**Product**
A small robot that a pilot drives by cable to collect ball-shaped fruit from the table in the Eurobot Starter contest. A technical school's robotics team builds it, competes with it and goes on changing it.

**Goals**
- Pick up 100 mm balls of up to 300 g while driving.
- Take a ball that lies up to 40 mm to either side of the robot's middle line.
- Carry three balls, 1 kg in all, clear of the table.
- Release the load on command over a 15 mm lip. The way out must be open within 1.5 s, and the balls must leave unaided.
- Drive at 0.35 m/s or more, and stay upright when the pilot lets go of the controls.

**Limits**
- Contest rules: perimeter seen from above no more than 1200 mm at the start; height no more than 350 mm, the pilot's cable aside.
- Under 7 kg, ready to run but empty.
- 12 V supply on board, for half an hour of running per charge.
- A red stop button on top must cut every drive.
- Indoor use on a flat painted table, with some dust.

**Must fit**
- The team's handset: seven switches on a 5 m cable that hangs from above and ends in a 15-pin D-sub plug with 4-40 thumb locks.

**Use and upkeep**
- Students move and add fittings between practice runs with hand tools.
- A failed wheel drive must come out without stripping the robot.

**Volume and cost**
- One robot a year.
- A cheap product: cost matters more than looks, and nothing may need its own tooling.

**Maker**
- A general prototype workshop with machining, printing, casting, welding, sheet, wood and electronics work within reach, and catalogue suppliers for drives and hardware.

The designer's answer:

**What the ball and the rules ask**

1. **Load cases.** At the brief's limits the robot weighs 7 kg and carries 1 kg. I ramp the wheels at 0.2 g, which takes 8 × 0.2 × 9.81 = 15.7 N. A 300 g ball weighs 3 N. The 1200 mm perimeter allows a body about 300 mm square.

**Getting a ball off the table**

2. **Spinning rods above, a roller below.** A gripper would need several controlled movements per ball, and the robot would have to stop. A bottomless bay is simpler, but its balls drag on the table and cannot cross the lip. So a driven roller lifts the ball into a raised hold, and two spinning rods press the ball on it.

3. **The rods ride on a swinging carrier.** The ball's top climbs from 100 mm to 47 + 22.5 + 100 = 169.5 mm as it crosses the roller. A fixed rod cannot follow that. The carrier hangs from the front posts and swings through 60°. Its front rod waits 87 mm above the table, above the ball's middle, so it climbs over the ball. Elastic cords set the resting height, and a spring of 8 N presses the carrier down. Rubber bumpers catch its fall. Rubber buffers meet it at 51° if a firm ball throws it up.

4. **The roller turns round the wheel motors.** Placed between the two motors, it could be at most 148 mm long, and its bearings would need two more brackets in the mouth. Instead, each motor sits in an aluminium sleeve that also carries a thin 30 × 37 × 4 ball bearing. The roller turns on these bearings and has 216 mm of ribbed silicone hose.

5. **A hollowed floor.** A ball on the table touches the roller with its centre 72 mm ahead of the axle. The 9 mm plywood floor is cut back to let it get there.

**Drives against their loads**

6. **Wheels.** Two 25 mm gearmotors give 0.5 N·m each: 2 × 0.5 / 0.047 = 21 N, against 15.7 N. Speed is π × 94 × 85 / 60 = 418 mm/s. The gearbox reaches into the dished wheel, so the tyre's middle is only 5 mm from the gearbox face and the gearbox can carry the wheel.

7. **Roller.** A 28 mm planetary gearmotor drives it through 34 and 46 teeth. The 0.22 N·m gives 0.22 / 0.0225 = 9.8 N at the hose. The ball weighs 3 N and must also push the carrier up, so the margin is to be tested. Surface speed is about 0.85 m/s.

8. **Rods.** A 555 motor on the carrier drives the rear rod through 18 and 56 teeth, at about 2400 rpm. A round belt leads on to the front rod. The rods' silicone sleeves run at about 0.73 m/s, near the roller's speed. The 0.056 N·m gives 19 N at their 2.9 mm radius, shared by both rods. The rods are 4.9 mm in 5 mm bushes. With 10 N at mid-span, the ends tilt by 0.007 rad, which uses 0.03 mm of the 0.1 mm play over a 4 mm bush.

**Holding fruit that wants to roll out**

9. **Ramp.** It falls 19° to the rear, so the fruit should leave unaided, and it clears the roller's gearmotor by 2 mm. Its end is 22 mm above the table. Two balls lie at the rear, guided past the posts by the side liners' shelves, and the third nests between them.

10. **Gate.** Its shut edge is 109 mm above the table and catches a ball above the middle, so the ball tries to wedge it up. Crank and link are therefore in line when shut: the push goes into the servo's shaft and makes almost no torque, even without power. A latch would need a second actuator. The 50 mm crank swings 132° and lifts the gate 93 mm. The servo's rated 0.3 N·m gives 6 N at the crank pin; the gate weighs under 1 N, and friction comes on top.

**A frame that students can rebuild**

11. **Perforated steel.** A folded box would be stiffer, but every change would need new holes. I take the 10 mm hole grid of metal construction kits: 1 mm steel angles and strips, 4 mm holes, M3 screws. The carrier's end plates are 2 mm, since one carries the motor.

12. **Processes for one robot.** Nothing that the shop makes is moulded or stamped.
   - Steel and aluminium sheet parts are laser cut, bent where needed and painted.
   - Clear walls and the deck are laser-cut acrylic. The gate is ABS.
   - The floor is routed.
   - Wheels, hubs, sleeves and roller ends are turned aluminium; gears are turned and hobbed.
   - Motors, bearings, tyres, hose, belt, spring, switches and connectors are bought.

**Power and the pilot's cable**

13. **Battery.** A 12 V, 7 Ah sealed lead battery holds 84 Wh; half an hour at an average of 40 W takes 20 Wh. It lies in a pocket on the deck under a strap.

14. **Stop circuit.** Current runs through a 7.5 A fuse, the main switch and the normally closed stop button to the control board, which feeds everything else. The stop therefore cuts all drives.

15. **Leads.** The wheel motors' leads leave through a slot in each sleeve. A tie holds them to the motor bracket, 2.9 mm clear of the turning roller. The rod motor's leads cross to the carrier in a slack loop. The handset's socket stands upright at the middle of the rear rail.

**Order of assembly**

- Fit side rails, ball transfers, the roller's gearmotor, motor brackets and nose skids to the floor.
- Lay the roller in, then push each wheel motor in from its side, in its sleeve.
- Raise the front posts, screw the cross strip between them, then hang the bench-built carrier.
- Add rear posts, deck, rear wall with servo, rear top rail, guides and gate.
- Fit front top rails, front panel, boards and cords.
- Close the sides, slide in the ramp, fit wheels and tyres, and hook on the spring.
- Strap in the battery, fit the top strips and socket, and connect.

**Service**

- Wheel drive: take off the wheel, cut the lead tie, remove three screws, draw out sleeve and motor together, and take the leads off the motor.
- Battery: open the strap, pull the two connectors, move the ribbon cable aside and lift it out between the top strips.

**Check against the brief**

| Target | Verdict |
|---|---|
| 100 mm balls, taken while driving | To be tested; I estimate that hose and sleeves need a friction of about 0.7 |
| 40 mm off the middle line | Met by geometry: about 46 mm on the rod motor's side, 58 mm on the other |
| Three balls, 1 kg, clear of the table | Met for room; strength under way to be tested |
| Open within 1.5 s | To be tested with a full hold; by calculation 132° at 140°/s takes 0.94 s |
| 15 mm lip, balls leave unaided | Lip met, 22 mm; rolling out to be tested |
| 0.35 m/s | Met: 0.42 m/s |
| Stays upright | To be tested; the rear should lift at about 0.28 g, above the 0.2 g ramp that the controller's program, not in the model yet, must set, and skids 2 mm above the table catch the nose |
| Perimeter 1200 mm at the start | Met: about 1180 mm |
| Height 350 mm | Met: 315 mm to the stop knob |
| Under 7 kg | Not shown: 6 kg is an estimate; to be summed part by part, then weighed |
| 12 V, half an hour | Met by calculation: 20 of 84 Wh |
| Stop cuts every drive | Met: all are fed through it |
| Handset fits | Met: 15-pin socket with 4-40 jack screws |
| Changes by hand tools, drive swap | Met: M3 screws on a 10 mm grid; six screws and a tie free a drive |
| Cheap, no tooling | No tooling; not costed, so the parts list has to be priced |

**Trade-offs and open points**

- Dusty hose or sleeves will stop a ball partway, so they need cleaning between matches. The brief expects some dust, so this stays open: find a hose and sleeves with more grip, or ask the team whether cleaning will do.
- Further than 46 mm off on the motor's side, a ball brushes the rod motor.
- Four motors at their 2.1 A limits can draw 8.4 A, more than the fuse's rating. A long stall of all four may blow it. Before release, the limits must come down until motors and 5 V converter together stay within 7.5 A, and the torques be worked out again.
- The gate's stiffening strip stops short on the left, where the gate bends more. Its bending under 1 kg of fruit is still to be worked out; if it is too much, the strip must reach the left guide.

design.py (build123d, millimetres) builds the pieces and their assembly, and ends with product, the parts list, where each made piece names the folder of its shop programs. Its other words: bodies: what moves as one, the first standing still; joins: how the copies of a body hold; joints: a tree, each at 0 in the pose drawn; holds_by: the pair that keeps a setting, or hand, or load; stops: copies that meet at the end of a range; loops: pins that close a linkage; couples: gears, screws, belts and cables; rolls: how it runs on the floor; springs: their two ends; cables: drawn only; order: each copy with the way it comes from, and how far; show: about six seconds of the product at work; slack: loose by nature, but captive; along: threaded on before the wire is fixed; slings: cloth or cord fast to two bodies; bends: pressed aside as the other moves; carries: the load of its use; yearly: how many are made in a year; spec: the ratings, loads, sizes and flows of such a product; drives: what moves each axis; tools: tool points with their payload. Part 1 of 3:

FILE: design.py
"""A tethered fruit collector for Eurobot Starter 2010.

The front is toward -y, the robot's left toward +x. The carrier's two rods spin, climb over a 100 mm ball one after the other,
and press it on the roller. That turns round the two wheel motors and lifts the ball into the hold; a gate lets it out.
"""
import math

from build123d import *


PITCH, HOLE, OBLONG = 10, 4, 6
STEEL, BEND_R, STRIP_W = 1, 1, 10
LEG, GAUGE = 12, 7  # an angle's leg, and its hole line from the outer corner
CLEAR, PANE_HOLE = 3.4, 4
EDGE, SINK_D = 0.4, 6.7  # chamfers, and the countersink of an M3 screw
BRACKET_W, BRACKET_REACH, BRACKET_ROWS = 30, 26, (11, 21)
SIDES = (-1, 1)  # right, left

# Frame
WIDTH, DEPTH, TOP = 300, 200, 278
FLOOR_Z, FLOOR_T = 12, 9
FLOOR_TOP = FLOOR_Z + FLOOR_T
RAIL_Z = TOP - GAUGE  # the posts' top hole
FOOT_Z = FLOOR_TOP + GAUGE  # and their lowest
POST_X = 115  # hole line of the front posts
POST_OUT, POST_Y = POST_X + GAUGE, STEEL + GAUGE
PANE = 3
WALL_X = WIDTH / 2 - PANE
REAR_X, REAR_Y = WALL_X - GAUGE, DEPTH - STEEL  # hole line and rear face of the rear posts
CROSS_Z = RAIL_Z - 10 * PITCH
SIDE_RAIL_Y, SIDE_RAIL_X = 147, WALL_X - STEEL
SIDE_RAIL_BOLTS = (122, 182)
GUSSET_BOLTS_Z, GUSSET_LOW, GUSSET_REACH, GUSSET_EYE = (FOOT_Z, RAIL_Z - 23 * PITCH), 17, 19, (12, 31)  # on the rear posts' feet
GUSSET_TOP = GUSSET_BOLTS_Z[1] + 4
SPLICE_BOLTS = (-15, 5)  # the first also holds the front panel
LUG_X, CLIP_X = 135, 95
LUG_GAUGE = WALL_X - LUG_X

# Floor, ramp and ball transfers
NOSE_X, NOSE_Y, SILL_Y = POST_OUT - 2, -8, 17
RAMP_W, RAMP_FRONT, RAMP_KNEE, RAMP_END, RAMP_SLOPE = 256, 68, 187, 198, 19
RAMP_NECK_W, RAMP_SHOULDER, RAMP_LEG_X = 216, 97, -15  # it narrows beside the gears, and its leg begins past their motor
RAMP_BOLTS = [(s * 120, 192.5) for s in SIDES]
LINER_Y, LINER_L, LINER_TOP, LINER_SHELF = 140, 92, 52, 18  # the shelves lead the fruit past the rear posts
SKID_AT, SKID_D, SKID_H, SKID_WEB = (114, -3), 10, 8, 3.5  # 2 above the table, they catch the nose in a sudden stop
CASTOR_X, CASTOR_Y, CASTOR_BOLTS, CASTOR_BALL, CASTOR_CUP, CASTOR_HOLE = 100, 176, 24, 12.7, 16, 16.5

# Wheels and their drives
AXLE_Y, TYRE_D, TYRE_W, TREADS = 41, 94, 22, 28
AXLE_Z = TYRE_D / 2
TYRE_X, RIM_D, RIM_W, RIM_SEAT, RIM_LIP, RIM_BORE, DISH_D, DISH_DEEP = 128, 58, 20, 54, 2, 49, 52, 0.5
TYRE_BORE = RIM_SEAT - 1.5  # stretched into the rim's channel
RIM_X = TYRE_X + (TYRE_W - RIM_W) / 2
ARCH_R = AXLE_Z + 4
GEARMOTOR_D, GEARMOTOR_L, GEARMOTOR_BOLTS, SHAFT_D, SHAFT_L, SHAFT_FLAT = 25, 56, 17, 4, 12, 1.5  # 25 mm gearmotor
MOTOR_FACE = 134  # the gearbox reaches into the wheel, to 5 from the tyre's middle
HUB_D, HUB_L, HUB_PLAY, HUB_PILOT, HUB_PCD = 22, 9, 0.1, 1, 15  # flush with the shaft's tip
HUB_SET_SCREWS = {90: SHAFT_FLAT, 210: SHAFT_D / 2}  # angle, and the shaft's radius there
HUB_X = MOTOR_FACE + SHAFT_L - HUB_L
WHEEL_WEB = HUB_X + HUB_L - RIM_X  # where the web lies on the hub
MOUNT_T, MOUNT_TOP, MOUNT_REAR, MOUNT_BOLTS_Z = 2, 72, 66, (41, 61)
MOUNT_OUT = POST_OUT + MOUNT_T
LEAD_D, LEAD_TIE_Z, LEAD_TIE_SPAN, LEAD_TAB_W, LEAD_TAB_TOP = 1.6, 77, 7, 15, 82  # a tie holds each wheel motor's leads to a tab on its mount, clear of the roller
LEAD_TIE_W, LEAD_TIE_T, LEAD_TIE_LOOP, LEAD_TIE_HEAD = 2.5, 1, 4.8, (4.5, 4.5, 3)
CLAMP_X, CLAMP_Y, CLAMP_SPAN = 61, 24, 40
CLAMP_HOLES = [(-CLAMP_SPAN / 2, 0), (0, 3), (CLAMP_SPAN / 2, 0)]
FOOT_BOLTS = [*((CLAMP_X + x, CLAMP_Y + y) for x, y in CLAMP_HOLES), SKID_AT]
SLEEVE_IN, SLEEVE_END, SLEEVE_SEAT, SLEEVE_D, SLEEVE_NOSE, SLEEVE_BORE, SLEEVE_HOLE = 15, 2.5, 5.6, 32, 30, GEARMOTOR_D + 0.1, 7.1
SLEEVE_FLANGE_D, SLEEVE_FLANGE, SLEEVE_PCD, LEAD_SLOT, LEAD_SLOT_L = 47, 3, 40, 4.4, 12
SLEEVE_OUT = MOTOR_FACE + SLEEVE_END - MOUNT_OUT
HUB_BOLTS, SLEEVE_BOLTS = ([(d / 2 * math.cos(math.radians(a)), d / 2 * math.sin(math.radians(a))) for a in (30, 150, 270)] for d in (HUB_PCD, SLEEVE_PCD))
GEARMOTOR_HOLES = [(k * GEARMOTOR_BOLTS / 2, 0) for k in SIDES]

# Roller
HOSE_D, HOSE_BORE, HOSE_RIB, HOSE_RIBS, CORE_D, CORE_WALL = 45, 39, 4.5, 48, 40, 2  # HOSE_D holds with the hose stretched over its core
HOSE_L = HOSE_RIB * HOSE_RIBS
BEARING_BORE, BEARING_D, BEARING_W = 30, 37, 4  # 6706
SLEEVE_SEAT_D, END_SEAT_D = BEARING_BORE - 0.05, BEARING_D + 0.04  # the still ring slides on dry; the turning one is set with retaining compound
END_L, END_WEB, END_SPIGOT, END_SPIGOT_D, END_BORE = 9.5, 2, 9, 35.7, 33

# Gears, as module and teeth, and the hub that they share with the pulleys
ROLLER_PINION, ROLLER_GEAR, MOTOR_PINION, ROD_GEAR = (1, 34), (1, 46), (0.8, 18), (0.8, 56)
PRESSURE_ANGLE, BACKLASH, BOSS_D, BOSS_L = 20, 0.08, 14, 6
ROLLER_PINION_W, MOTOR_PINION_W, ROD_GEAR_W, MOTOR_PINION_BOSS, MOTOR_PINION_BORE = 8, 4, 3, (10, 5), 3.2
ROLLER_CENTRES, ROD_CENTRES = (a[0] * (a[1] + b[1]) / 2 for a, b in ((ROLLER_PINION, ROLLER_GEAR), (MOTOR_PINION, ROD_GEAR)))

# The roller's 28 mm planetary gearmotor lies under the ramp
PLANET_D, PLANET_L, PLANET_PCD, PLANET_BOSS, PLANET_SHAFT, PLANET_SHAFT_L, PLANET_FLAT = 28, 77, 22, 16, 6, 17, 2.5
PLANET_X, PLANET_DROP = -101, 9  # its face, and its angle below the axle
PLANET_WAY = Vector(0, 1, 0).rotate(Axis.X, -PLANET_DROP)
PLANET_AT = Vector(PLANET_X, AXLE_Y, AXLE_Z) + PLANET_WAY * ROLLER_CENTRES
PLANET_HOLES = [(i * PLANET_PCD / 8**0.5, k * PLANET_PCD / 8**0.5) for i in SIDES for k in SIDES]
PLANET_FOOT, PLANET_FOOT_W = 20, 37
PLANET_BOLTS = [(PLANET_X + PLANET_FOOT - 6, PLANET_AT.Y + k * (PLANET_FOOT_W / 2 - 5)) for k in SIDES]

# A round belt, outside the left end plate, leads from the rear rod to the front one
BELT, PULLEY_D, PULLEY_RIM, PULLEY_W, GROOVE_ANGLE, GROOVE_FLOOR = 2, 18, 21, 5, 40, 0.8
GROOVE_APEX = PULLEY_D / 2 - BELT / 2 / math.sin(math.radians(GROOVE_ANGLE / 2))
GROOVE_ROOT = GROOVE_APEX + GROOVE_FLOOR / 2 / math.tan(math.radians(GROOVE_ANGLE / 2))
GROOVE_W = (PULLEY_RIM - 2 * GROOVE_APEX) * math.tan(math.radians(GROOVE_ANGLE / 2))

# Carrier: u runs forward from the end plates' rear edge, v up from their top edge
PIVOT_Y, PIVOT_Z, TILT, LIFT = 17, CROSS_Z - PITCH, 25, 60
PLATE_X, PLATE_T, PLATE_L, PLATE_H, PLATE_HOLE = 128, 2, 100, 70, 4.3  # thicker than the kit's plates, to carry the motor
PLATE_OUT = PLATE_X + PLATE_T
PIVOT_UV, REAR_ROD_UV, FRONT_ROD_UV = (5, -15), (45, -35), (95, -55)
STRIP_U, GIRDER_U, GIRDER_LUG_X, GIRDER_LUG_V = 55, 95, 120, -15
DECK_U = (STRIP_U + GIRDER_U) / 2
PIN_D, PIN_L, COLLAR_D, COLLAR_L, COLLAR_BORE, END_PLAY = 4, 35, 10, 6, 4.1, 0.3
ROD_D, ROD_L, ROD_BORE, ROD_GEAR_X = 4.9, 280, 4.97, 123.7  # the rods are under size, and run free in their bushes as they bow and the carrier twists
RODS = {"front rod": FRONT_ROD_UV, "rear rod": REAR_ROD_UV}
GRIP_BORE, GRIP_D = 4.7, 5.8  # clear silicone tube as it sits, stretched over each rod
ROD_BUSH_D, ROD_BUSH_L, ROD_BUSH_FLANGE_D, ROD_BUSH_FLANGE, ROD_BUSH_PRESS, ROD_EYE = 8, 3, 11, 1, 0.03, 14
ROD_BUSH_BORE, ROD_COLLAR_BORE = 5, 5  # H7 in a DIN 1850-3 bush once it is pressed in, H8 in a DIN 705 collar
SPRING_UV, SPRING_X, SPRING_WIRE, SPRING_D, SPRING_EYE = (5, -45), 135.5, 0.7, 6.5, 2.9  # pulls with 8 N, 11 N at full lift
BLOCK_X, BLOCK_W, BLOCK_H, BLOCK_T, ARM_T, ARM_H, BLOCK_R = 106, 13, 30, 5, 6, 12, 3.5
ARM_PIN = PIVOT_Y - 2 * STEEL
BUFFER_Z, BUFFER_D, BUFFER_L = PIVOT_Z + 3 * PITCH, 16, 10  # the carrier's upper stop, of rubber, as a firm ball throws it up
BUFFER_TOUCH = 51  # the lift at which the end plates meet it; it gives from there to LIFT
BUMPER_U, BUMPER_D, BUMPER_L = 61, 16, 8  # and its lower stop, on which it falls back after each ball
MOTOR_RISE, MOTOR_D, MOTOR_L, MOTOR_BOLTS, MOTOR_CLOCK, MOTOR_SHAFT, MOTOR_FLAT, MOTOR_GAP = 24, 36, 54, 25, 135, 3.17, 1.3, 15
MOTOR_UV = (REAR_ROD_UV[0] + ROD_CENTRES * math.cos(math.radians(MOTOR_RISE)), REAR_ROD_UV[1] + ROD_CENTRES * math.sin(math.radians(MOTOR_RISE)))
MOTOR_HOLES = [(MOTOR_UV[0] + s * MOTOR_BOLTS / 2 * math.cos(math.radians(MOTOR_CLOCK)), MOTOR_UV[1] + s * MOTOR_BOLTS / 2 * math.sin(math.radians(MOTOR_CLOCK))) for s in SIDES]
TIE_X, SHORT_STRIP_X, RED_PLATE_X, WIRE_TIES = -88, -80, -50, (-40, 100)
CORD, CORD_HOLES = 2, (-5, 15)
ANCHOR_U, ANCHOR_FOOT, ANCHOR_BEND, ANCHOR_EYE = 65, 13, 60, 9
DRUM_AT, DRUM_D, DRUM_L, DRUM_CORE, DRUM_FLANGE = 15, 11, 7, 6, 1.5

# Walls
SEAM_Y, CHEEK_Y, CHEEK_KNEE, CHEEK_LOW = 117, -75, 154, 29
STAY_Z, STAY_KINK, STAY_BOLT = 61, -58, -65
LINER_BOLTS, PANE_BOLTS_Z = (112, 132), (161, 241)
TOP_STRIP_W, TOP_STRIP_BOLTS = 54, ((125, GAUGE), (120, DEPTH - GAUGE))
PANEL_LOW, PANEL_Z = 178, 221

# Gate
SHEET_T, SHEET_LOW, SHEET_TOP = 2, 165, TOP - LEG  # the rear rail bears on the sheet
SERVO_X, SERVO_Z, SERVO_GAP, SERVO_SPAN = -35, 254, 7, (-110, 59)
SERVO_BOLTS = [(SERVO_X - 10 + i * 24, SERVO_Z + k * 5) for i in SIDES for k in SIDES]  # standard servo, 48 x 10
CRANK, LINK, CRANK_ANGLE, CRANK_SWING, CRANK_Y, HORN_BOLT = 50, 30, -64, 132, 207, 9  # shut, crank and link are in line: the fruit can't lift the gate
ELBOW, RAISED_ELBOW = ((SERVO_X + CRANK * math.cos(math.radians(a)), SERVO_Z + CRANK * math.sin(math.radians(a))) for a in (CRANK_ANGLE, CRANK_ANGLE + CRANK_SWING))
GATE_PIN_Z, RAISED_PIN_Z = (z - math.sqrt(LINK**2 - x**2) for x, z in (ELBOW, RAISED_ELBOW))
BUSH_D, BUSH_L, BUSH_FLANGE_D, BUSH_FLANGE, BUSH_BORE, LINK_HOLE = 4.6, 1.5, 8, 1.5, 3.1, 4.9
GATE_W, GATE_H, GATE_T, GATE_Y = 273, 80, 3, CRANK_Y + STEEL + 2 * BUSH_FLANGE + BUSH_L
STIFFENER_H = 45
GUIDE_X, GUIDE_W, GUIDE_T, GUIDE_L, GUIDE_SLOT, GUIDE_DEEP, GUIDE_BOLTS_Z = 132, 12, 8, 200, 4, 5, (71, 251)
GUIDE_Y = GATE_Y + GATE_T / 2

# Electrics
DECK_Z, DECK_T = CROSS_Z + GAUGE, 5
DECK_TOP = DECK_Z + DECK_T
FRONT_BRACKETS, REAR_BRACKETS = (-85, 5, 85), (-85, 85)
DECK_BOLTS = [(x, STEEL + BRACKET_ROWS[1]) for x in FRONT_BRACKETS] + [(x, REAR_Y - BRACKET_ROWS[1]) for x in REAR_BRACKETS]
BATTERY, BATTERY_Y = (151, 94, 65), 113  # 12 V 7 Ah block, lying on its side
POCKET, POCKET_WALL, STRAP_W, STRAP_T, FASTON_L = (BATTERY[0] + 3, BATTERY[1] + 5), 6, 20, 1.2, 11
FUSE_AT, FUSE_TAB = (105, 66), 19
STOP_AT, STOP_HOLE, STOP_TRAVEL, KNOB_Z, BUTTON_AT, BUTTON_HOLE = (129, 167), 12, 4, 17, (130, 108), 19
SOCKET_Y, SOCKET_BOLTS, SOCKET_GAP, SOCKET_HOLE = 184, 33.3, 14, 3.05  # D-sub 15
UNC_D, UNC_PITCH, JACK_H, JACK_STUD = 2.8, 0.635, 6.5, 7  # its 4-40 jack screws
SOCKET_Z = TOP + PANE + SOCKET_GAP
BOARD_T, BOARD_CORNER, BOARD_HOLE = 1.6, 2, 3.2
BRIDGE, BRIDGE_X, BRIDGE_GAP, BRIDGE_HOLES = (70, 44), 68, 7, [(-30, 0), (0, 0), (30, 0)]
BRIDGE_PLUGS, BRIDGE_LAMPS = {"J1": (-16, 15), "J2": (16, 15)}, [(-5, -9), (-30, -9)]
DECK_BRIDGE = (-42, 34)  # the roller's
DECK_BRIDGE_BOLTS = [(DECK_BRIDGE[0] + x, DECK_BRIDGE[1] + y) for x, y in BRIDGE_HOLES]
CONTROL, CONTROL_AT, CONTROL_GAP = (100, 72), (-132, 84, 228), 4
CONTROL_HOLES = [(i * 45, k * 30) for i in SIDES for k in SIDES]
CONTROL_PLUGS = {"J1": (-30, 27), "J2": (-30, 12), "J3": (-30, 0), "J4": (-30, -24), "J5": (30, 28), "J6": (32, -4), "J8": (-15.5, -9.5)}
CONTROL_LAMPS = [(-14, -32), (32, -30)]
STAND_X, STAND_FOOT = CONTROL_AT[0] + BOARD_T + CONTROL_GAP, 10

X, Y, Z = Vector(1, 0, 0), Vector(0, 1, 0), Vector(0, 0, 1)
CARRIER = Location((0, PIVOT_Y, PIVOT_Z), (TILT, 0, 0)) * Pos(0, PIVOT_UV[0], -PIVOT_UV[1])


def uv(x, u, v):
    return (CARRIER * Pos(x, -u, v)).position


def row(count, middle=0):
    return [middle + (k - (count - 1) / 2) * PITCH for k in range(count)]


def holes(points, d, plane=Plane.XY):
    with BuildSketch(plane) as sketch:
        with Locations(*points):
            Circle(d / 2)
    return sketch.sketch


def outline(points, plane=Plane.XY):
    """A polygon; a third number rounds that corner."""
    with BuildSketch(plane) as sketch:
        Polygon(*[p[:2] for p in points], align=None)
        for x, y, radius in (p for p in points if len(p) > 2):
            fillet(sketch.vertices().sort_by_distance((x, y, 0))[0], radius)
    return sketch.sketch


def both_halves(points):
    return [*points, *[(-p[0], *p[1:]) for p in reversed(points) if p[0]]]


def bent(points, plane, t=STEEL, radius=BEND_R):
    """The section of a bent strip that lies to the left of the points; a third number is that bend's inner radius."""
    line = [Vector(*p[:2]) for p in points]
    ways = [(b - a).normalized() for a, b in zip(line, line[1:])]
    lefts = [Z.cross(way) for way in ways]
    right, left = [points[0]], [tuple(line[0] + lefts[0] * t)[:2]]
    for k in range(1, len(line) - 1):
        r, outside = (*points[k], radius)[2], ways[k - 1].cross(ways[k]).Z > 0
        corner = line[k] + (lefts[k - 1] + lefts[k]) * (t / (1 + lefts[k - 1].dot(lefts[k])))
        right.append((*points[k][:2], r + t * outside))
        left.append((corner.X, corner.Y, r + t * (not outside)))
    return outline([*right, points[-1], tuple(line[-1] + lefts[-1] * t)[:2], *reversed(left)], plane)


def turned(points):
    """Half of a round piece's section, as (radius, z)."""
    return outline(points, Plane.XZ)


def spur(module, teeth, plane=Plane.XY):
    """Involute teeth, the first on +x."""
    pitch = module * teeth / 2
    base, root, tip = pitch * math.cos(math.radians(PRESSURE_ANGLE)), pitch - 1.25 * module, pitch + module

    def involute(r):
        pressure = math.acos(min(1, base / r))
        return math.tan(pressure) - pressure

    def flank(r, tooth, side):
        half = (math.pi * module / 2 - BACKLASH) / (2 * pitch) + involute(pitch) - involute(r)
        return X.rotate(Axis.Z, 360 * tooth / teeth + side * math.degrees(half)) * r

    with BuildSketch(plane) as sketch:
        with BuildLine():
            for k in range(teeth):
                for side in SIDES:
                    ThreePointArc(*(flank(r, k, side) for r in (max(base, root), pitch, tip)))
                    if base > root:
                        Line(flank(root, k, side), flank(base, k, side))
                RadiusArc(flank(tip, k, 1), flank(tip, k, -1), tip)
                RadiusArc(flank(root, k + 1, -1), flank(root, k, 1), root)
        make_face()
    return sketch.sketch


def tangent(point, centre, radius, side):
    gap = Vector(*point) - Vector(*centre)
    return Vector(*centre) + gap.normalized().rotate(Axis.Z, side * math.degrees(math.acos(radius / gap.length))) * radius


# ---------------------------------------------------------------- perforated steel


def angle(stations, start=None, end=None, oblong=False):
    """Along x; one leg reaches toward +y, the other hangs down."""
    start, end = start or stations[0] - PITCH / 2, end or stations[-1] + PITCH / 2
    with BuildPart() as part:
        extrude(bent([(LEG, 0), (0, 0), (0, -LEG)], Plane.YZ.offset(start)), end - start, dir=X)
        extrude(holes([(x, GAUGE) for x in stations], HOLE), -STEEL, mode=Mode.SUBTRACT)
        with BuildSketch(Plane.XZ):
            with Locations(*[(x, -GAUGE) for x in stations]):
                SlotOverall(OBLONG, HOLE, rotation=90) if oblong else Circle(HOLE / 2)
        extrude(amount=-STEEL, mode=Mode.SUBTRACT)
    return part.part


def strip(count, special=None):
    """special: holes, by their number, that have another place and size."""
    with BuildPart() as part:
        with BuildSketch():
            RectangleRounded(count * PITCH, STRIP_W, 3.5)
            for k, x in enumerate(row(count)):
                shift, d = (special or {}).get(k, (0, HOLE))
                with Locations((x + shift, 0)):
                    Circle(d / 2, mode=Mode.SUBTRACT)
        extrude(amount=STEEL)
    return part.part


def lug(level, upright):
    """A bent strip with holes at these distances from its corner, laid like an angle."""
    with BuildPart() as part:
        extrude(bent([(level[-1] + PITCH / 2, 0), (0, 0), (0, -upright[-1] - PITCH / 2)], Plane.YZ), STRIP_W / 2, both=True)
        extrude(holes([(0, y) for y in level], HOLE), -STEEL, mode=Mode.SUBTRACT)
        extrude(holes([(0, -z) for z in upright], HOLE, Plane.XZ), -STEEL, mode=Mode.SUBTRACT)
    return part.part


def make_post():
    return angle([FOOT_Z, *(RAIL_Z - k * PITCH for k in range(24))], FLOOR_TOP, RAIL_Z + PITCH / 2)


def make_front_rail():
    return angle(row(15), oblong=True)


def make_rear_rail():
    return angle(row(29), oblong=True)


def make_side_rail():
    return angle(row(10))


def make_girder():
    return angle(row(25))


def make_cross_strip():
    return strip(24)


def make_carrier_strip():
    return strip(25)


def make_short_strip():
    return strip(5)


def make_rail_splice():
    return strip(4)


def make_wall_splice():
    return strip(2)


def make_gate_crank():
    return strip(CRANK // PITCH + 1, {0: (0, CLEAR), 1: (HORN_BOLT - PITCH, CLEAR), CRANK // PITCH: (0, CLEAR)})


def make_gate_link():
    return strip(LINK // PITCH + 1, {0: (0, LINK_HOLE), LINK // PITCH: (0, LINK_HOLE)})


def make_wall_lug():
    return lug([LUG_GAUGE], [LUG_GAUGE])


def make_girder_lug():
    return lug([PLATE_X - GIRDER_LUG_X], [-GIRDER_LUG_V])


def make_board_stand():
    return lug([STAND_FOOT], row(7, CONTROL_AT[2] - DECK_TOP))


def make_corner_bracket():
    with BuildPart() as part:
        extrude(bent([(BRACKET_REACH, 0), (0, 0), (0, -LEG)], Plane.YZ), BRACKET_W / 2, both=True)
        extrude(outline(both_halves([(BRACKET_W / 2, 0), (BRACKET_W / 2, LEG + 1), (4, BRACKET_REACH)])), LEG, both=True, mode=Mode.INTERSECT)
        extrude(holes([(0, y) for y in BRACKET_ROWS], HOLE), -STEEL, mode=Mode.SUBTRACT)
        with BuildSketch():
            with Locations(*[(k * PITCH, BRACKET_ROWS[0]) for k in SIDES]):
                SlotOverall(OBLONG, HOLE, rotation=90)
        extrude(amount=-STEEL, mode=Mode.SUBTRACT)
        extrude(holes([(x, -GAUGE) for x in row(3)], HOLE, Plane.XZ), -STEEL, mode=Mode.SUBTRACT)
    return part.part


def make_foot_gusset():
    """x runs to the rear from the post's hole line."""
    front = GAUGE - LEG + 0.5
    with BuildPart() as part:
        extrude(outline([(front, GUSSET_LOW, 3), (GUSSET_REACH - 3, GUSSET_LOW, 3), (GUSSET_REACH, GUSSET_EYE[1] + 2, 6), (GAUGE + 1, GUSSET_TOP, 3), (front, GUSSET_TOP, 3)]), STEEL, dir=Z)
        extrude(holes([*((0, z) for z in GUSSET_BOLTS_Z), GUSSET_EYE], HOLE), STEEL, mode=Mode.SUBTRACT)
    return part.part


def make_cheek_stay():
    """Drawn for the left side, in its place."""
    root, kink = Vector(POST_X - 9, STEEL), Vector(WALL_X - STEEL, STAY_KINK)
    way = (kink - root).normalized()
    with BuildPart() as part:
        extrude(bent([(POST_X + 5, STEEL), (root.X, root.Y), (kink.X, kink.Y), (kink.X, STAY_BOLT - 5)], Plane.XY), STRIP_W / 2, both=True)
        extrude(holes([(x, 0) for x in row(6, 38)], HOLE, Plane(root, way, Z.cross(way))), STEEL, mode=Mode.SUBTRACT)
        extrude(holes([(POST_X, 0)], HOLE, Plane.XZ), -STEEL, mode=Mode.SUBTRACT)
        extrude(holes([(STAY_BOLT, 0)], HOLE, Plane.YZ.offset(kink.X)), STEEL, mode=Mode.SUBTRACT)
    return part.part


def make_end_plate():
    grid = [(u, v) for u in row(10, PLATE_L / 2) for v in row(7, -PLATE_H / 2) if all(math.dist((u, v), hole) > 5.8 for hole in (*MOTOR_HOLES, *RODS.values()))]
    with BuildPart() as part:
        extrude(outline([(0, 0, 2), (0, -PLATE_H, 2), (PLATE_L, -PLATE_H, 2), (PLATE_L, 0, 2)]), PLATE_T, dir=Z)
        extrude(holes([FRONT_ROD_UV], ROD_EYE), PLATE_T)
        extrude(holes(grid, PLATE_HOLE), PLATE_T, mode=Mode.SUBTRACT)
        extrude(holes(MOTOR_HOLES, CLEAR), PLATE_T, mode=Mode.SUBTRACT)  # face of a 555 motor
        extrude(holes(RODS.values(), ROD_BUSH_D), PLATE_T, mode=Mode.SUBTRACT)
    return part.part


def make_deck_plate():
    with BuildPart() as part:
        with BuildSketch():
            RectangleRounded(5 * PITCH - 0.2, 5 * PITCH, 2)
            with GridLocations(PITCH, PITCH, 5, 5):
                Circle(HOLE / 2, mode=Mode.SUBTRACT)
        extrude(amount=STEEL)
    return part.part


ANCHOR_LEG = Vector(0, -math.cos(math.radians(ANCHOR_BEND)), math.sin(math.radians(ANCHOR_BEND)))
ANCHOR_PULL = ANCHOR_LEG.cross(X)  # the way in which the cords pull on the tension screw


def make_cord_anchor():
    knee = Vector(0, -ANCHOR_FOOT, 0)
    tip = knee + ANCHOR_LEG * (ANCHOR_EYE + 5)
    with BuildPart() as part:
        extrude(bent([(tip.Y, tip.Z), (knee.Y, 0), (5, 0)], Plane.YZ, PLATE_T, PLATE_T), STRIP_W / 2, both=True)
        extrude(holes([(0, 0)], CLEAR), PLATE_T, mode=Mode.SUBTRACT)
        extrude(holes([(0, 0)], CLEAR, Plane(knee + ANCHOR_LEG * ANCHOR_EYE, X, ANCHOR_PULL)), PLATE_T, mode=Mode.SUBTRACT)
    return part.part


# ---------------------------------------------------------------- floor and hold

CASTOR_HOLES = [(s * CASTOR_X + k * CASTOR_BOLTS / 2, CASTOR_Y) for s in SIDES for k in SIDES]
FLOOR_HOLES = [*CASTOR_HOLES, *RAMP_BOLTS, *PLANET_BOLTS, *((s * x, y) for s in SIDES for x, y in [*FOOT_BOLTS, *((SIDE_RAIL_X - GAUGE, y) for y in SIDE_RAIL_BOLTS)])]


def floor_outline():
    return outline(both_halves([(72, SILL_Y, 80), (106, NOSE_Y, 6), (NOSE_X, NOSE_Y), (NOSE_X, AXLE_Y + ARCH_R, 4), (WALL_X, AXLE_Y + ARCH_R), (WALL_X, REAR_Y)]))


def make_floor():
    with BuildPart() as part:
        extrude(floor_outline(), FLOOR_T, dir=Z)
        extrude(holes(FLOOR_HOLES, CLEAR), FLOOR_T, mode=Mode.SUBTRACT)
        extrude(holes([(s * CASTOR_X, CASTOR_Y) for s in SIDES], CASTOR_HOLE), FLOOR_T, mode=Mode.SUBTRACT)
    return part.part


def ramp_rise(y):
    return (RAMP_KNEE - y) * math.tan(math.radians(RAMP_SLOPE))


def make_ramp():
    """Covers the roller's gearmotor and falls to the rear, so that the fruit lies against the gate and rolls out by itself."""
    top, neck, half = ramp_rise(RAMP_FRONT), RAMP_NECK_W / 2, RAMP_W / 2
    slope = Plane((0, RAMP_KNEE, 0), X, Z.rotate(Axis.X, -RAMP_SLOPE))
    front, lip, shoulder, rear = ((y - RAMP_KNEE) / math.cos(math.radians(RAMP_SLOPE)) for y in (RAMP_FRONT - 3, RAMP_FRONT + 3, RAMP_SHOULDER, DEPTH))
    plan = [(-neck, lip), (RAMP_LEG_X, lip), (RAMP_LEG_X, front), (neck, front), *both_halves([(neck, shoulder, 3), (half, shoulder), (half, rear)])]
    with BuildPart() as part:
        extrude(bent([(RAMP_FRONT, 0), (RAMP_FRONT, top), (RAMP_KNEE, 0), (RAMP_END, 0)], Plane.YZ), half, both=True)
        extrude(outline(plan, slope), top, both=True, mode=Mode.INTERSECT)
        with Locations((RAMP_LEG_X, RAMP_FRONT, 0)):
            Box(half, 2 * STEEL, top, align=(Align.MAX, Align.CENTER, Align.MIN), mode=Mode.SUBTRACT)
        extrude(holes(RAMP_BOLTS, CLEAR), STEEL, mode=Mode.SUBTRACT)
    return part.part


def make_side_liner():
    """Laid like an angle, with holes for either side."""
    with BuildPart() as part:
        extrude(bent([(LINER_SHELF, 0), (0, 0), (0, FLOOR_TOP - LINER_TOP)], Plane.YZ), LINER_L / 2, both=True)
        extrude(holes([(s * (y - LINER_Y), FOOT_Z - LINER_TOP) for s in SIDES for y in LINER_BOLTS], PANE_HOLE, Plane.XZ), -STEEL, mode=Mode.SUBTRACT)
    return part.part


def make_nose_skid():
    with BuildPart() as part:
        revolve(turned([(CLEAR / 2, 0), (SKID_D / 2, 0), (SKID_D / 2, SKID_H, 1.5), (3, SKID_H), (3, SKID_WEB), (CLEAR / 2, SKID_WEB)]))
    return part.part


def make_castor_cup():
    with BuildPart() as part:
        with BuildSketch(Plane.XY.offset(FLOOR_Z)):
            SlotOverall(CASTOR_BOLTS + 9, CASTOR_CUP)
        extrude(amount=-2)
        revolve(turned([(0, 3.5), (6.5, 3.5), (CASTOR_CUP / 2, 6), (CASTOR_CUP / 2, FLOOR_Z + 4), (0, FLOOR_Z + 4)]))
        extrude(holes([(k * CASTOR_BOLTS / 2, 0) for k in SIDES], CLEAR), FLOOR_Z, mode=Mode.SUBTRACT)
        with Locations((0, 0, CASTOR_BALL / 2)):
            Sphere(CASTOR_BALL / 2 + 0.05, mode=Mode.SUBTRACT)
    return part.part


def make_castor_ball():
    with BuildPart() as part:
        Sphere(CASTOR_BALL / 2)
    return part.part


# ---------------------------------------------------------------- wheels and roller


BUMPER_AT = uv(MOUNT_OUT, BUMPER_U, -PLATE_H - BUMPER_D / 2)


def motor_mount(side):
    """Carries a motor sleeve, a front post, a bumper on its ear and the motor's leads on its tab; its foot lies under the floor."""
    out, low, rear = MOUNT_OUT, FLOOR_Z - MOUNT_T, MOUNT_REAR
    front, top = BUMPER_AT.Y - 6, BUMPER_AT.Z + 6
    ear = [(LEG + 6, MOUNT_TOP, 6), (STEEL, top, 5), (front, top, 5), (front, top - 11, 5), (STEEL, top - 22, 6)]
    tab = [(AXLE_Y + y, z, radius) for y, z, radius in both_halves([(LEAD_TAB_W / 2, MOUNT_TOP, 1), (LEAD_TAB_W / 2, LEAD_TAB_TOP, 3)])]
    with BuildPart() as part:
        extrude(bent([(34, low), (out, low), (out, top)], Plane.XZ.offset(-front), MOUNT_T, MOUNT_T), rear - front, dir=Y)
        extrude(outline([(34, 18, 4), (90, 18, 4), (108, NOSE_Y), (108, front), (out, front), (out, rear), (108, rear), (90, 32, 4), (34, 32, 4)]), top, dir=Z, mode=Mode.INTERSECT)
        extrude(outline([(NOSE_Y, low), (rear, low), (rear, MOUNT_TOP, 16), *tab, *ear, (STEEL, 50), (NOSE_Y, 32)], Plane.YZ), out, dir=X, mode=Mode.INTERSECT)
        extrude(holes(FOOT_BOLTS, CLEAR), FLOOR_Z, mode=Mode.SUBTRACT)
        face = Plane.YZ.offset(POST_OUT)
        extrude(holes([*((POST_Y, z) for z in MOUNT_BOLTS_Z), (BUMPER_AT.Y, BUMPER_AT.Z)], CLEAR, face), MOUNT_T, mode=Mode.SUBTRACT)
        extrude(holes([(AXLE_Y + k * LEAD_TIE_SPAN / 2, LEAD_TIE_Z) for k in SIDES], CLEAR, face), MOUNT_T, mode=Mode.SUBTRACT)
        extrude(holes([(AXLE_Y + y, AXLE_Z + z) for y, z in SLEEVE_BOLTS], 3, face), MOUNT_T, mode=Mode.SUBTRACT)
        extrude(holes([(AXLE_Y, AXLE_Z)], SLEEVE_D + 0.3, face), MOUNT_T, mode=Mode.SUBTRACT)
        if side < 0:
            mirror(about=Plane.YZ, mode=Mode.REPLACE)
    return part.part


def make_left_motor_mount():
    return motor_mount(1)


def make_right_motor_mount():
    return motor_mount(-1)


def make_lead_tie():
    """Through a mount's tab and round two leads; z points outboard from the mount's inner face."""
    deep = MOUNT_T + LEAD_D
    with BuildPart() as part:
        with BuildSketch(Plane.XZ):
            with Locations((0, deep / 2 - LEAD_D)):
                RectangleRounded(LEAD_TIE_LOOP + 2 * LEAD_TIE_T, deep + 2 * LEAD_TIE_T, LEAD_TIE_T)
                Rectangle(LEAD_TIE_LOOP, deep, mode=Mode.SUBTRACT)
        extrude(amount=LEAD_TIE_W / 2, both=True)
        with Locations((0, 0, -LEAD_D - LEAD_TIE_T)):
            Box(*LEAD_TIE_HEAD, align=(Align.CENTER, Align.CENTER, Align.MAX))
    return part.part


def make_clamp_plate():
    with BuildPart() as part:
        extrude(outline(both_halves([(CLAMP_SPAN / 2 + 5, -5, 2), (CLAMP_SPAN / 2 + 5, 10, 2)])), STEEL, dir=Z)
        extrude(holes(CLAMP_HOLES, CLEAR), STEEL, mode=Mode.SUBTRACT)
    return part.part


def geared_motor(d, gearbox, length, boss, shaft, bolts):
    """Its face is at z = 0; boss is a diameter and a height."""
    r, bore = d / 2, shaft / 2 + 0.02
    with BuildPart() as part:
        revolve(turned([(0, -length - 2), (3, -length - 2), (3, -length), (r - 0.3, -length), (r - 0.3, -gearbox), (r, -gearbox), (r, 0), (boss[0] / 2, 0), (boss[0] / 2, boss[1]),
                        (bore, boss[1]), (bore, -10), (0, -10)]))
        extrude(holes(bolts, 3), -6, mode=Mode.SUBTRACT)
        with Locations(*[(k * 8, 0, -length - 2) for k in SIDES]):
            Box(0.5, 2.8, 4)
    return part.part


def d_shaft(d, length, flat, flat_l):
    """Stands so far out of a motor's face, with its flat toward +y."""
    with BuildPart() as part:
        revolve(turned([(0, -9.9), (d / 2, -9.9), (d / 2, length - 0.3), (d / 2 - 0.3, length), (0, length)]))
        with Locations((0, flat, length)):
            Box(d, d, flat_l, align=(Align.CENTER, Align.MIN, Align.MAX), mode=Mode.SUBTRACT)
    return part.part


def make_gearmotor():
    return geared_motor(GEARMOTOR_D, 25, GEARMOTOR_L, (7, 2.5), SHAFT_D, GEARMOTOR_HOLES)


def make_gearmotor_shaft():
    return d_shaft(SHAFT_D, SHAFT_L, SHAFT_FLAT, 8)


def make_motor_sleeve():
    """Holds a gearmotor and carries a bearing of the roller; the leads leave through its slot. Three screws out, it draws out with its motor."""
    bore, seat, step, flange, face = SLEEVE_BORE / 2, SLEEVE_SEAT_D / 2, SLEEVE_SEAT - SLEEVE_IN, SLEEVE_FLANGE_D / 2, SLEEVE_OUT - SLEEVE_END
    with BuildPart() as part:
        revolve(turned([(bore + 0.3, -SLEEVE_IN), (seat - 0.5, -SLEEVE_IN), (seat, 0.5 - SLEEVE_IN), (seat, step), (SLEEVE_D / 2, step), (SLEEVE_D / 2, 0), (flange, 0), (flange, SLEEVE_FLANGE),
                        (SLEEVE_NOSE / 2, SLEEVE_FLANGE), (SLEEVE_NOSE / 2, SLEEVE_OUT), (SLEEVE_HOLE / 2, SLEEVE_OUT), (SLEEVE_HOLE / 2, face), (bore, face), (bore, 0.3 - SLEEVE_IN)]))
        extrude(holes(SLEEVE_BOLTS, CLEAR), SLEEVE_FLANGE, mode=Mode.SUBTRACT)
        with Locations(*[(*hole, SLEEVE_OUT) for hole in GEARMOTOR_HOLES]):
            CounterSinkHole(CLEAR / 2, SINK_D / 2, SLEEVE_END, 90)
        with Locations((0, seat, -SLEEVE_IN)):
            Box(LEAD_SLOT, 8, LEAD_SLOT_L, align=(Align.CENTER, Align.CENTER, Align.MIN), mode=Mode.SUBTRACT)
    return part.part


def make_wheel_hub():
    r, bore = (HUB_D - HUB_PLAY) / 2, SHAFT_D / 2
    with BuildPart() as part:
        revolve(turned([(bore, 0), (r, 0), (r, HUB_L - EDGE), (r - EDGE, HUB_L), (bore, HUB_L)]))
        extrude(holes(HUB_BOLTS, 3), HUB_L, mode=Mode.SUBTRACT)
        for turn in HUB_SET_SCREWS:
            extrude(holes([(0, 0)], 3, Plane((0, 0, HUB_L / 2), z_dir=X.rotate(Axis.Z, turn))), HUB_D, mode=Mode.SUBTRACT)
    return part.part


def make_wheel():
    """A dish over the gearbox; two lips keep the tyre in its channel."""
    r, seat, bore, floor, pocket = RIM_D / 2, RIM_SEAT / 2, RIM_BORE / 2, RIM_W - DISH_DEEP, WHEEL_WEB - HUB_PILOT
    with BuildPart() as part:
        revolve(turned([(bore, 0), (r - 0.5, 0), (r, 0.5), (r, RIM_LIP), (seat, RIM_LIP), (seat, RIM_W - RIM_LIP), (r, RIM_W - RIM_LIP), (r, RIM_W - 0.5), (r - 0.5, RIM_W), (DISH_D / 2, RIM_W),
                        (DISH_D / 2, floor), (0, floor), (0, WHEEL_WEB), (HUB_D / 2, WHEEL_WEB), (HUB_D / 2, pocket), (bore, pocket)]))
        with Locations(*[(*hole, floor) for hole in HUB_BOLTS]):
            CounterSinkHole(CLEAR / 2, SINK_D / 2, floor - WHEEL_WEB, 90)
    return part.part


def make_tyre():
    r, seat, lip, bead = TYRE_D / 2, TYRE_BORE / 2, RIM_D / 2 + 0.4, RIM_X - TYRE_X + RIM_LIP
    with BuildPart() as part:
        revolve(turned([(seat, bead), (lip, bead), (lip, 0), (r, 0, 4), (r, TYRE_W, 4), (lip + 2.3, TYRE_W), (lip + 1.8, TYRE_W - 0.6), (lip, TYRE_W - 0.6), (lip, TYRE_W - bead), (seat, TYRE_W - bead)]))
        for z, turn in ((0, 0), (TYRE_W, 180 / TREADS)):
            with BuildSketch(Plane.XY.offset(z)):
                with PolarLocations(r, TREADS, turn):
                    Rectangle(5, 3.4)
            extrude(amount=TYRE_W / 2 - 1.5, both=True, mode=Mode.SUBTRACT)
            with BuildSketch(Plane.XY.offset(z)):
                with PolarLocations(r - 3, TREADS, turn):
                    Rectangle(7, 3.4)
            extrude(amount=2, both=True, mode=Mode.SUBTRACT)
    return part.part


def ring(bore, outside, length):
    with BuildPart() as part:
        with BuildSketch():
            Circle(outside / 2)
            Circle(bore / 2, mode=Mode.SUBTRACT)
        extrude(amount=length)
    return part.part


def bearing_ring(bore, outside, seat):
    with BuildPart() as part:
        add(ring(bore, outside, BEARING_W))
        chamfer([edge for edge in part.edges().filter_by(GeomType.CIRCLE) if math.isclose(2 * edge.radius, seat)], 0.2)
    return part.part


def make_bearing_inner():
    return bearing_ring(BEARING_BORE, 32.2, BEARING_BORE)


def make_bearing_outer():
    return bearing_ring(32.3, BEARING_D, BEARING_D)


def roller_end(section):
    """The section on a spigot, bored for a bearing."""
    spigot, seat, bore = END_SPIGOT_D / 2, END_SEAT_D / 2, END_BORE / 2
    with BuildPart() as part:
        extrude(section, END_L, dir=Z)
        revolve(turned([(0, -END_SPIGOT), (spigot - 0.5, -END_SPIGOT), (spigot, 0.5 - END_SPIGOT), (spigot, 0), (0, 0)]))
        revolve(turned([(0, -END_SPIGOT), (bore, -END_SPIGOT), (bore, END_WEB), (seat, END_WEB), (seat, END_L - 0.5), (seat + 0.5, END_L), (0, END_L)]), mode=Mode.SUBTRACT)
    return part.part


def make_roller_end():
    return roller_end(holes([(0, 0)], HOSE_D))


def make_roller_gear():
    return roller_end(spur(*ROLLER_GEAR))


def make_roller_core():
    return ring(CORE_D - 2 * CORE_WALL, CORE_D, HOSE_L)


def make_roller_hose():
    # The wall is full behind the ribs
    valley, bore = HOSE_D / 2 - 1.5, HOSE_BORE / 2
    with BuildPart() as part:
        with BuildSketch(Plane.XZ):
            with BuildLine():
                for k in range(HOSE_RIBS):
                    z = k * HOSE_RIB
                    Line((valley, z), (valley, z + 0.5))
                    ThreePointArc((valley, z + 0.5), (HOSE_D / 2, z + HOSE_RIB / 2 + 0.25), (valley, z + HOSE_RIB))
                Polyline((valley, HOSE_L), (bore, HOSE_L), (bore, 0), (valley, 0))
            make_face()
        revolve(axis=Axis.Z)
    return part.part


def gear(size, width, bore, boss=(BOSS_D, BOSS_L)):
    """Boss first, with its set screw toward +y."""
    with BuildPart() as part:
        extrude(holes([(0, 0)], boss[0]), boss[1])
        extrude(spur(*size, Plane.XY.offset(boss[1])), width, dir=Z)
        extrude(holes([(0, 0)], bore), boss[1] + width, mode=Mode.SUBTRACT)
        extrude(holes([(0, boss[1] / 2)], 3, Plane.XZ), -boss[0], mode=Mode.SUBTRACT)
    return part.part


def make_roller_pinion():
    return gear(ROLLER_PINION, ROLLER_PINION_W, PLANET_SHAFT)


def make_roller_gearmotor():
    return geared_motor(PLANET_D, 30, PLANET_L, (PLANET_BOSS, 2), PLANET_SHAFT, PLANET_HOLES)


def make_roller_gearmotor_shaft():
    return d_shaft(PLANET_SHAFT, PLANET_SHAFT_L, PLANET_FLAT, 14)


def make_gearmotor_bracket():
    """Drawn in its place on the floor; the ramp lies on its top edge."""
    out, front, rear = PLANET_X - MOUNT_T, PLANET_AT.Y - PLANET_FOOT_W / 2, PLANET_AT.Y + PLANET_FOOT_W / 2
    top, face = FLOOR_TOP + ramp_rise(RAMP_FRONT), Plane.YZ.offset(out)
    edge = [(front, FLOOR_TOP), (rear, FLOOR_TOP), (rear, FLOOR_TOP + ramp_rise(rear), 3), (RAMP_FRONT, top, 4), (RAMP_FRONT, 44, 5), (front, 31, 5)]
    with BuildPart() as part:
        extrude(bent([(out, top), (out, FLOOR_TOP), (PLANET_X + PLANET_FOOT, FLOOR_TOP)], Plane.XZ.offset(-front), MOUNT_T, MOUNT_T), PLANET_FOOT_W, dir=Y)
        extrude(outline(edge, face), MOUNT_T + PLANET_FOOT, dir=X, mode=Mode.INTERSECT)
        extrude(holes(PLANET_BOLTS, CLEAR), FLOOR_TOP + MOUNT_T, mode=Mode.SUBTRACT)
        extrude(holes([(PLANET_AT.Y + y, PLANET_AT.Z + z) for y, z in PLANET_HOLES], CLEAR, face), MOUNT_T, mode=Mode.SUBTRACT)
        extrude(holes([(PLANET_AT.Y, PLANET_AT.Z)], PLANET_BOSS + 0.2, face), MOUNT_T, mode=Mode.SUBTRACT)
    return part.part


# ---------------------------------------------------------------- carrier


def block_outline():
    arm = [(ARM_H / 2, ARM_PIN + ARM_H / 2, 2), (ARM_H / 2, BLOCK_T, BLOCK_R), (BLOCK_H / 2, BLOCK_T), (BLOCK_H / 2, 0)]
    return outline(both_halves(arm))


def make_pivot_block():
    """Sits in a front post's angle: z points outboard, y to the rear."""
    with BuildPart() as part:
        extrude(block_outline(), BLOCK_W, dir=Z)
        with Locations((0, BLOCK_T, ARM_T)):
            Box(BLOCK_H, BLOCK_H, BLOCK_W, align=(Align.CENTER, Align.MIN, Align.MIN), mode=Mode.SUBTRACT)
        extrude(holes([(0, ARM_PIN)], PIN_D), ARM_T, mode=Mode.SUBTRACT)
        extrude(holes([(k * PITCH, POST_X - BLOCK_X) for k in SIDES], 3, Plane.XZ), -BLOCK_T, mode=Mode.SUBTRACT)
        extrude(holes([(0, ARM_T / 2)], 3, Plane.XZ.offset(-ARM_PIN)), -ARM_H, mode=Mode.SUBTRACT)
    return part.part


def rod(d, length):
    with BuildPart() as part:
        extrude(holes([(0, 0)], d), length)
        chamfer(part.edges().filter_by(GeomType.CIRCLE), EDGE)
    return part.part


def make_rod():
    return rod(ROD_D, ROD_L)


def make_rod_grip():
    return ring(GRIP_BORE, GRIP_D, HOSE_L)


def make_rod_bush():
    bore, r, length = ROD_BUSH_BORE / 2, (ROD_BUSH_D + ROD_BUSH_PRESS) / 2, ROD_BUSH_FLANGE + ROD_BUSH_L
    with BuildPart() as part:
        revolve(turned([(bore, 0), (ROD_BUSH_FLANGE_D / 2, 0), (ROD_BUSH_FLANGE_D / 2, ROD_BUSH_FLANGE), (r, ROD_BUSH_FLANGE), (r, length - EDGE), (r - EDGE, length), (bore, length)]))
    return part.part


def make_motor_pinion():
    return gear(MOTOR_PINION, MOTOR_PINION_W, MOTOR_PINION_BORE, MOTOR_PINION_BOSS)


def make_rod_gear():
    return gear(ROD_GEAR, ROD_GEAR_W, ROD_BORE)


def make_rod_pulley():
    """Boss first; the belt wedges in its groove, and its far face runs against a bush."""
    r, bore, middle, length = PULLEY_RIM / 2, ROD_BORE / 2, BOSS_L + PULLEY_W / 2, BOSS_L + PULLEY_W
    groove = [(r, middle - GROOVE_W / 2), (GROOVE_ROOT, middle - GROOVE_FLOOR / 2), (GROOVE_ROOT, middle + GROOVE_FLOOR / 2), (r, middle + GROOVE_W / 2)]
    with BuildPart() as part:
        revolve(turned([(bore, 0), (BOSS_D / 2, 0), (BOSS_D / 2, BOSS_L), (r, BOSS_L), *groove, (r, length), (bore, length)]))
        extrude(holes([(0, BOSS_L / 2)], 3, Plane.XZ), -BOSS_D, mode=Mode.SUBTRACT)
    return part.part


def make_rod_belt():
    """Round two pulleys, at the origin and along x."""
    r, span = PULLEY_D / 2, math.dist(*RODS.values())
    with BuildPart() as part:
        with BuildLine() as path:
            Line((0, r), (span, r))
            ThreePointArc((span, r), (span + r, 0), (span, -r))
            Line((span, -r), (0, -r))
            ThreePointArc((0, -r), (-r, 0), (0, r))
        sweep(holes([(0, 0)], BELT, Plane((0, r, 0), z_dir=X)), path.wire())
    return part.part


def make_pivot_pin():
    return rod(PIN_D, PIN_L)


def make_collar(bore=COLLAR_BORE):
    with BuildPart() as part:
        extrude(holes([(0, 0)], COLLAR_D), COLLAR_L)
        chamfer(part.edges().filter_by(GeomType.CIRCLE), EDGE)
        extrude(holes([(0, 0)], bore), COLLAR_L, mode=Mode.SUBTRACT)
        extrude(holes([(0, COLLAR_L / 2)], 3, Plane.XZ), -COLLAR_D, mode=Mode.SUBTRACT)
    return part.part

def make_cord_drum():
    """Screwed along the tension screw, it sets how low the carrier hangs."""
    r = DRUM_D / 2
    with BuildPart() as part:
        revolve(turned([(1.5, 0), (r, 0), (r, DRUM_FLANGE), (DRUM_CORE / 2, DRUM_FLANGE), (DRUM_CORE / 2, DRUM_L - DRUM_FLANGE), (r, DRUM_L - DRUM_FLANGE), (r, DRUM_L), (1.5, DRUM_L)]))
    return part.part


def make_rod_motor():
    r, bore = MOTOR_D / 2, MOTOR_SHAFT / 2 + 0.02
    with BuildPart() as part:
        revolve(turned([(0, -MOTOR_L), (r, -MOTOR_L), (r, 0, 1.5), (6.5, 0), (6.5, 4.5), (bore, 4.5), (bore, -10), (0, -10)]))
        extrude(holes([(k * MOTOR_BOLTS / 2, 0) for k in SIDES], 3), -6, mode=Mode.SUBTRACT)
        with BuildSketch():
            with PolarLocations(12.5, 2, 90):
                SlotOverall(10, 3, rotation=90)  # vents
        extrude(amount=-3, mode=Mode.SUBTRACT)
        with Locations(Rot(0, 0, 20) * Pos(r, 0, -MOTOR_L / 2)):
            Box(0.8, 0.5, MOTOR_L, mode=Mode.SUBTRACT)  # seam of the flux ring
    return part.part


def make_motor_end_cap():
    with BuildPart() as part:
        revolve(turned([(0, -6), (5, -6), (5, -3), (MOTOR_D / 2, -3, 1), (MOTOR_D / 2, 0), (0, 0)]))
        with Locations(*[(0, k * 13, -5.5) for k in SIDES]):
            Box(3.8, 0.5, 5)
    return part.part


def make_motor_shaft():
    return d_shaft(MOTOR_SHAFT, MOTOR_GAP - 1, MOTOR_FLAT, 9)


def make_cable_tie():
    """Round the motor, the strip and the girder, in u and v."""
    rear, front = STRIP_U - STRIP_W / 2, GIRDER_U + GAUGE
    corners = [(rear, 0), (rear, STEEL), (front, STEEL), (front, STEEL - LEG)]
    a, b = tangent(corners[-1], MOTOR_UV, MOTOR_D / 2, -1), tangent(corners[0], MOTOR_UV, MOTOR_D / 2, 1)
    with BuildPart() as part:
        with BuildSketch() as band:
            with BuildLine():
                Polyline(b, *corners, a)
                ThreePointArc(a, (MOTOR_UV[0], MOTOR_UV[1] - MOTOR_D / 2), b)
            inside = make_face()
            offset(amount=1.2)
            add(inside, mode=Mode.SUBTRACT)
        extrude(amount=2.4, both=True)
        with Locations((rear + 2, STEEL + 3.5)):
            Box(6, 6, 8)
    return part.part


def make_wire_tie():
    # Its twisted ends are left off
    with BuildPart() as part:
        Torus(5.1, 0.5)
    return part.part


U, V = uv(0, 1, 0) - uv(0, 0, 0), uv(0, 0, 1) - uv(0, 0, 0)
PULL = V * ANCHOR_PULL.Z - U * ANCHOR_PULL.Y
EYE = uv(0, ANCHOR_U + ANCHOR_FOOT - ANCHOR_LEG.Y * ANCHOR_EYE, 2 * STEEL + ANCHOR_LEG.Z * ANCHOR_EYE)


SPRING_ENDS = uv(SPRING_X, *SPRING_UV), Vector(SPRING_X, REAR_Y - GAUGE, PANE_BOLTS_Z[0])


def make_carrier_spring():
    """Along z, with its eyes round two M3 screws; the coils are one tube"""
    length, inset = (SPRING_ENDS[1] - SPRING_ENDS[0]).length, SPRING_EYE - SPRING_WIRE / 2 - 1.5
    start, r = inset + SPRING_EYE, SPRING_D / 2
    with BuildPart() as part:
        revolve(turned([(r - SPRING_WIRE, start), (r, start), (r, length - start), (r - SPRING_WIRE, length - start)]))
        for z, end in ((inset, start), (length - inset, length - start)):
            with Locations(Plane.YZ * Pos(0, z)):
                Torus(SPRING_EYE, SPRING_WIRE / 2)
            with Locations((0, 0, end)):
                Box(SPRING_D - SPRING_WIRE, SPRING_WIRE / 2, SPRING_WIRE / 2)
    return part.part


def cord(side):
    """From a knot under the blue plate, through the top rail, back to the drum, where its tail hangs free."""
    x, wrap, turn = CORD_HOLES[side > 0], EYE + PULL * (DRUM_AT + DRUM_L / 2 + side), (DRUM_CORE + CORD) / 2
    knot, drum, leave = uv(side * PITCH, GIRDER_U, -2), wrap + X * (side * turn), wrap + X * (side * (turn + 3))
    points = [knot, uv(side * PITCH, GIRDER_U, 4), (x, -2, RAIL_Z), (x, 3.2, RAIL_Z), (x, 3.2, TOP - LEG - 1), leave, drum]
    with BuildPart() as part:
        with BuildLine() as path:
            FilletPolyline(*points, radius=1.2)
        sweep(holes([(0, 0)], CORD - 0.1, Plane(knot, z_dir=V)), path.line)
        with Locations(Plane(wrap, X, PULL)):
            Torus(turn, CORD / 2)
        with Locations(knot):
            Sphere(2.7)
        if side < 0:
            with Locations(leave + X):
                Sphere(1.3)
            for tail in (Vector(-36, 8, -4), Vector(-13, 6, 9)):
                extrude(holes([(0, 0)], CORD - 0.2, Plane(leave + X, z_dir=tail)), tail.length)
    return part.part


def make_right_cord():
    return cord(-1)


def make_left_cord():
    return cord(1)


# ---------------------------------------------------------------- panels

SEAM_BOLTS = row(2, SEAM_Y)


def make_cheek():
    lip, foot = TOP - STEEL - 0.5, AXLE_Y - math.sqrt(ARCH_R**2 - (AXLE_Z - CHEEK_LOW) ** 2)
    with BuildPart() as part:
        with BuildSketch():
            with BuildLine():
                Polyline((AXLE_Y + ARCH_R, AXLE_Z), (AXLE_Y + ARCH_R, FLOOR_TOP), (SEAM_Y - 0.3, FLOOR_TOP), (SEAM_Y - 0.3, TOP), (LEG + 1, TOP), (LEG + 1, lip), (2, lip), (2, TOP - LEG - 1),
                         (CHEEK_Y, CHEEK_KNEE), (CHEEK_Y, CHEEK_LOW), (foot, CHEEK_LOW))
                ThreePointArc((foot, CHEEK_LOW), (AXLE_Y, AXLE_Z + ARCH_R), (AXLE_Y + ARCH_R, AXLE_Z))
            make_face()
            fillet(vertices().group_by(Axis.X)[0], 2)
        extrude(amount=PANE, dir=Z)
        extrude(holes([(LINER_BOLTS[0], FOOT_Z), (SEAM_BOLTS[0] - 0.5, RAIL_Z), (STEEL + LUG_GAUGE, RAIL_Z), (STAY_BOLT, STAY_Z)], PANE_HOLE), PANE, mode=Mode.SUBTRACT)
    return part.part


def make_side_wall():
    front, notch = SEAM_Y + 0.3, (REAR_Y - LEG, GUSSET_TOP + 1)
    with BuildPart() as part:
        extrude(outline([(front, FLOOR_TOP), (notch[0], FLOOR_TOP), (*notch, 3), (REAR_Y, notch[1]), (REAR_Y, TOP), (front, TOP)]), PANE, dir=Z)
        extrude(holes([(LINER_BOLTS[1], FOOT_Z), (SEAM_BOLTS[1] + 0.5, RAIL_Z), *((REAR_Y - GAUGE, z) for z in PANE_BOLTS_Z)], PANE_HOLE), PANE, mode=Mode.SUBTRACT)
    return part.part


def make_front_panel():
    """Arches let the carrier's end plates swing up, and the cords pass through the notch."""
    end, top, low = WALL_X - 1, TOP - 1, TOP - LEG - 0.5
    bottom = both_halves([(103, PANEL_LOW), (103, 206, 13), (134, 206, 13), (134, PANEL_LOW), (end, PANEL_LOW)])
    edge = [*bottom[:5], (end, low), (90, low, 2), (90, top), (19, top), (19, 251, 4), (-9, 251, 4), (-9, top), (-110, top), (-110, low, 2), (-end, low), *bottom[5:]]
    bolts = [(SPLICE_BOLTS[0], RAIL_Z), *((s * POST_X, PANEL_Z) for s in SIDES), *((s * BRIDGE_X + x, PANEL_Z) for s in SIDES for x, _ in BRIDGE_HOLES)]
    with BuildPart() as part:
        extrude(outline(edge), PANE, dir=Z)
        extrude(holes(bolts, PANE_HOLE), PANE, mode=Mode.SUBTRACT)
    return part.part


def make_tape():
    with BuildPart() as part:
        Box(32, 14, 0.2, align=(Align.MAX, Align.MIN, Align.MIN))
    return part.part


def make_tape_end():
    with BuildPart() as part:
        Box(12, 14, 0.2, align=Align.MIN)
    return part.part


def top_strip(side):
    inner, outer = side * (WIDTH / 2 - TOP_STRIP_W), side * WIDTH / 2
    with BuildPart() as part:
        extrude(outline([(inner, 0, 1), (outer, 0, 1), (outer, DEPTH, 1), (inner, DEPTH, 1)]), PANE, dir=Z)
        extrude(holes([(side * x, y) for x, y in TOP_STRIP_BOLTS], PANE_HOLE), PANE, mode=Mode.SUBTRACT)
        if side > 0:
            extrude(holes([STOP_AT], STOP_HOLE + 0.3), PANE, mode=Mode.SUBTRACT)
            extrude(holes([BUTTON_AT], BUTTON_HOLE + 0.3), PANE, mode=Mode.SUBTRACT)
    return part.part


def make_right_top_strip():
    return top_strip(-1)


def make_left_top_strip():
    return top_strip(1)


STAND_BOLTS = [(STAND_X + STAND_FOOT, CONTROL_AT[1] + x) for x, _ in CONTROL_HOLES[::2]]
LEAD_X = POST_OUT - 2.5  # the roller gearmotor's leads come down behind the roller, beside the left mount
LEAD_HOLE = (-POST_OUT - 0.5, 52)  # keeps the right wheel's leads clear of the rods' gear


def make_deck():
    side = WALL_X - 0.5
    edge = [(POST_OUT - LEG - 0.5, 3), (POST_OUT - LEG - 0.5, 27, 3), (side, 27), (side, REAR_Y - LEG - 0.5), (WALL_X - LEG - 0.5, REAR_Y - LEG - 0.5, 1), (WALL_X - LEG - 0.5, REAR_Y - 0.5)]
    with BuildPart() as part:
        extrude(outline(both_halves(edge)), DECK_T, dir=Z)
        extrude(holes([*DECK_BOLTS, *STAND_BOLTS, *DECK_BRIDGE_BOLTS, (FUSE_AT[0], FUSE_AT[1] + FUSE_TAB)], PANE_HOLE), DECK_T, mode=Mode.SUBTRACT)
        extrude(holes([LEAD_HOLE], 6), DECK_T, mode=Mode.SUBTRACT)
        with BuildSketch():
            with Locations(*[(0, BATTERY_Y + k * (BATTERY[1] + DECK_T) / 2) for k in SIDES]):
                SlotOverall(STRAP_W + DECK_T + 1, DECK_T)  # for the battery's strap
        extrude(amount=DECK_T, mode=Mode.SUBTRACT)
    return part.part


def make_battery_frame():
    with BuildPart() as part:
        with BuildSketch():
            RectangleRounded(POCKET[0] + 2 * POCKET_WALL, POCKET[1] + 2 * POCKET_WALL, 4)
            RectangleRounded(*POCKET, 2.5, mode=Mode.SUBTRACT)
        extrude(amount=DECK_T)
    return part.part


def make_battery_strap():
    """Round the battery and through the deck; its ends overlap on top."""
    wide, high = BATTERY[1], BATTERY[2] + DECK_T
    with BuildPart() as part:
        with BuildSketch(Plane.YZ):
            with Locations((0, high / 2 - DECK_T)):
                RectangleRounded(wide + 2 * STRAP_T, high + 2 * STRAP_T, STRAP_T)
                Rectangle(wide, high, mode=Mode.SUBTRACT)
            with Locations((0, BATTERY[2] + STRAP_T)):
                Rectangle(0.8 * wide, 2 * STRAP_T)
        extrude(amount=STRAP_W / 2, both=True)
    return part.part
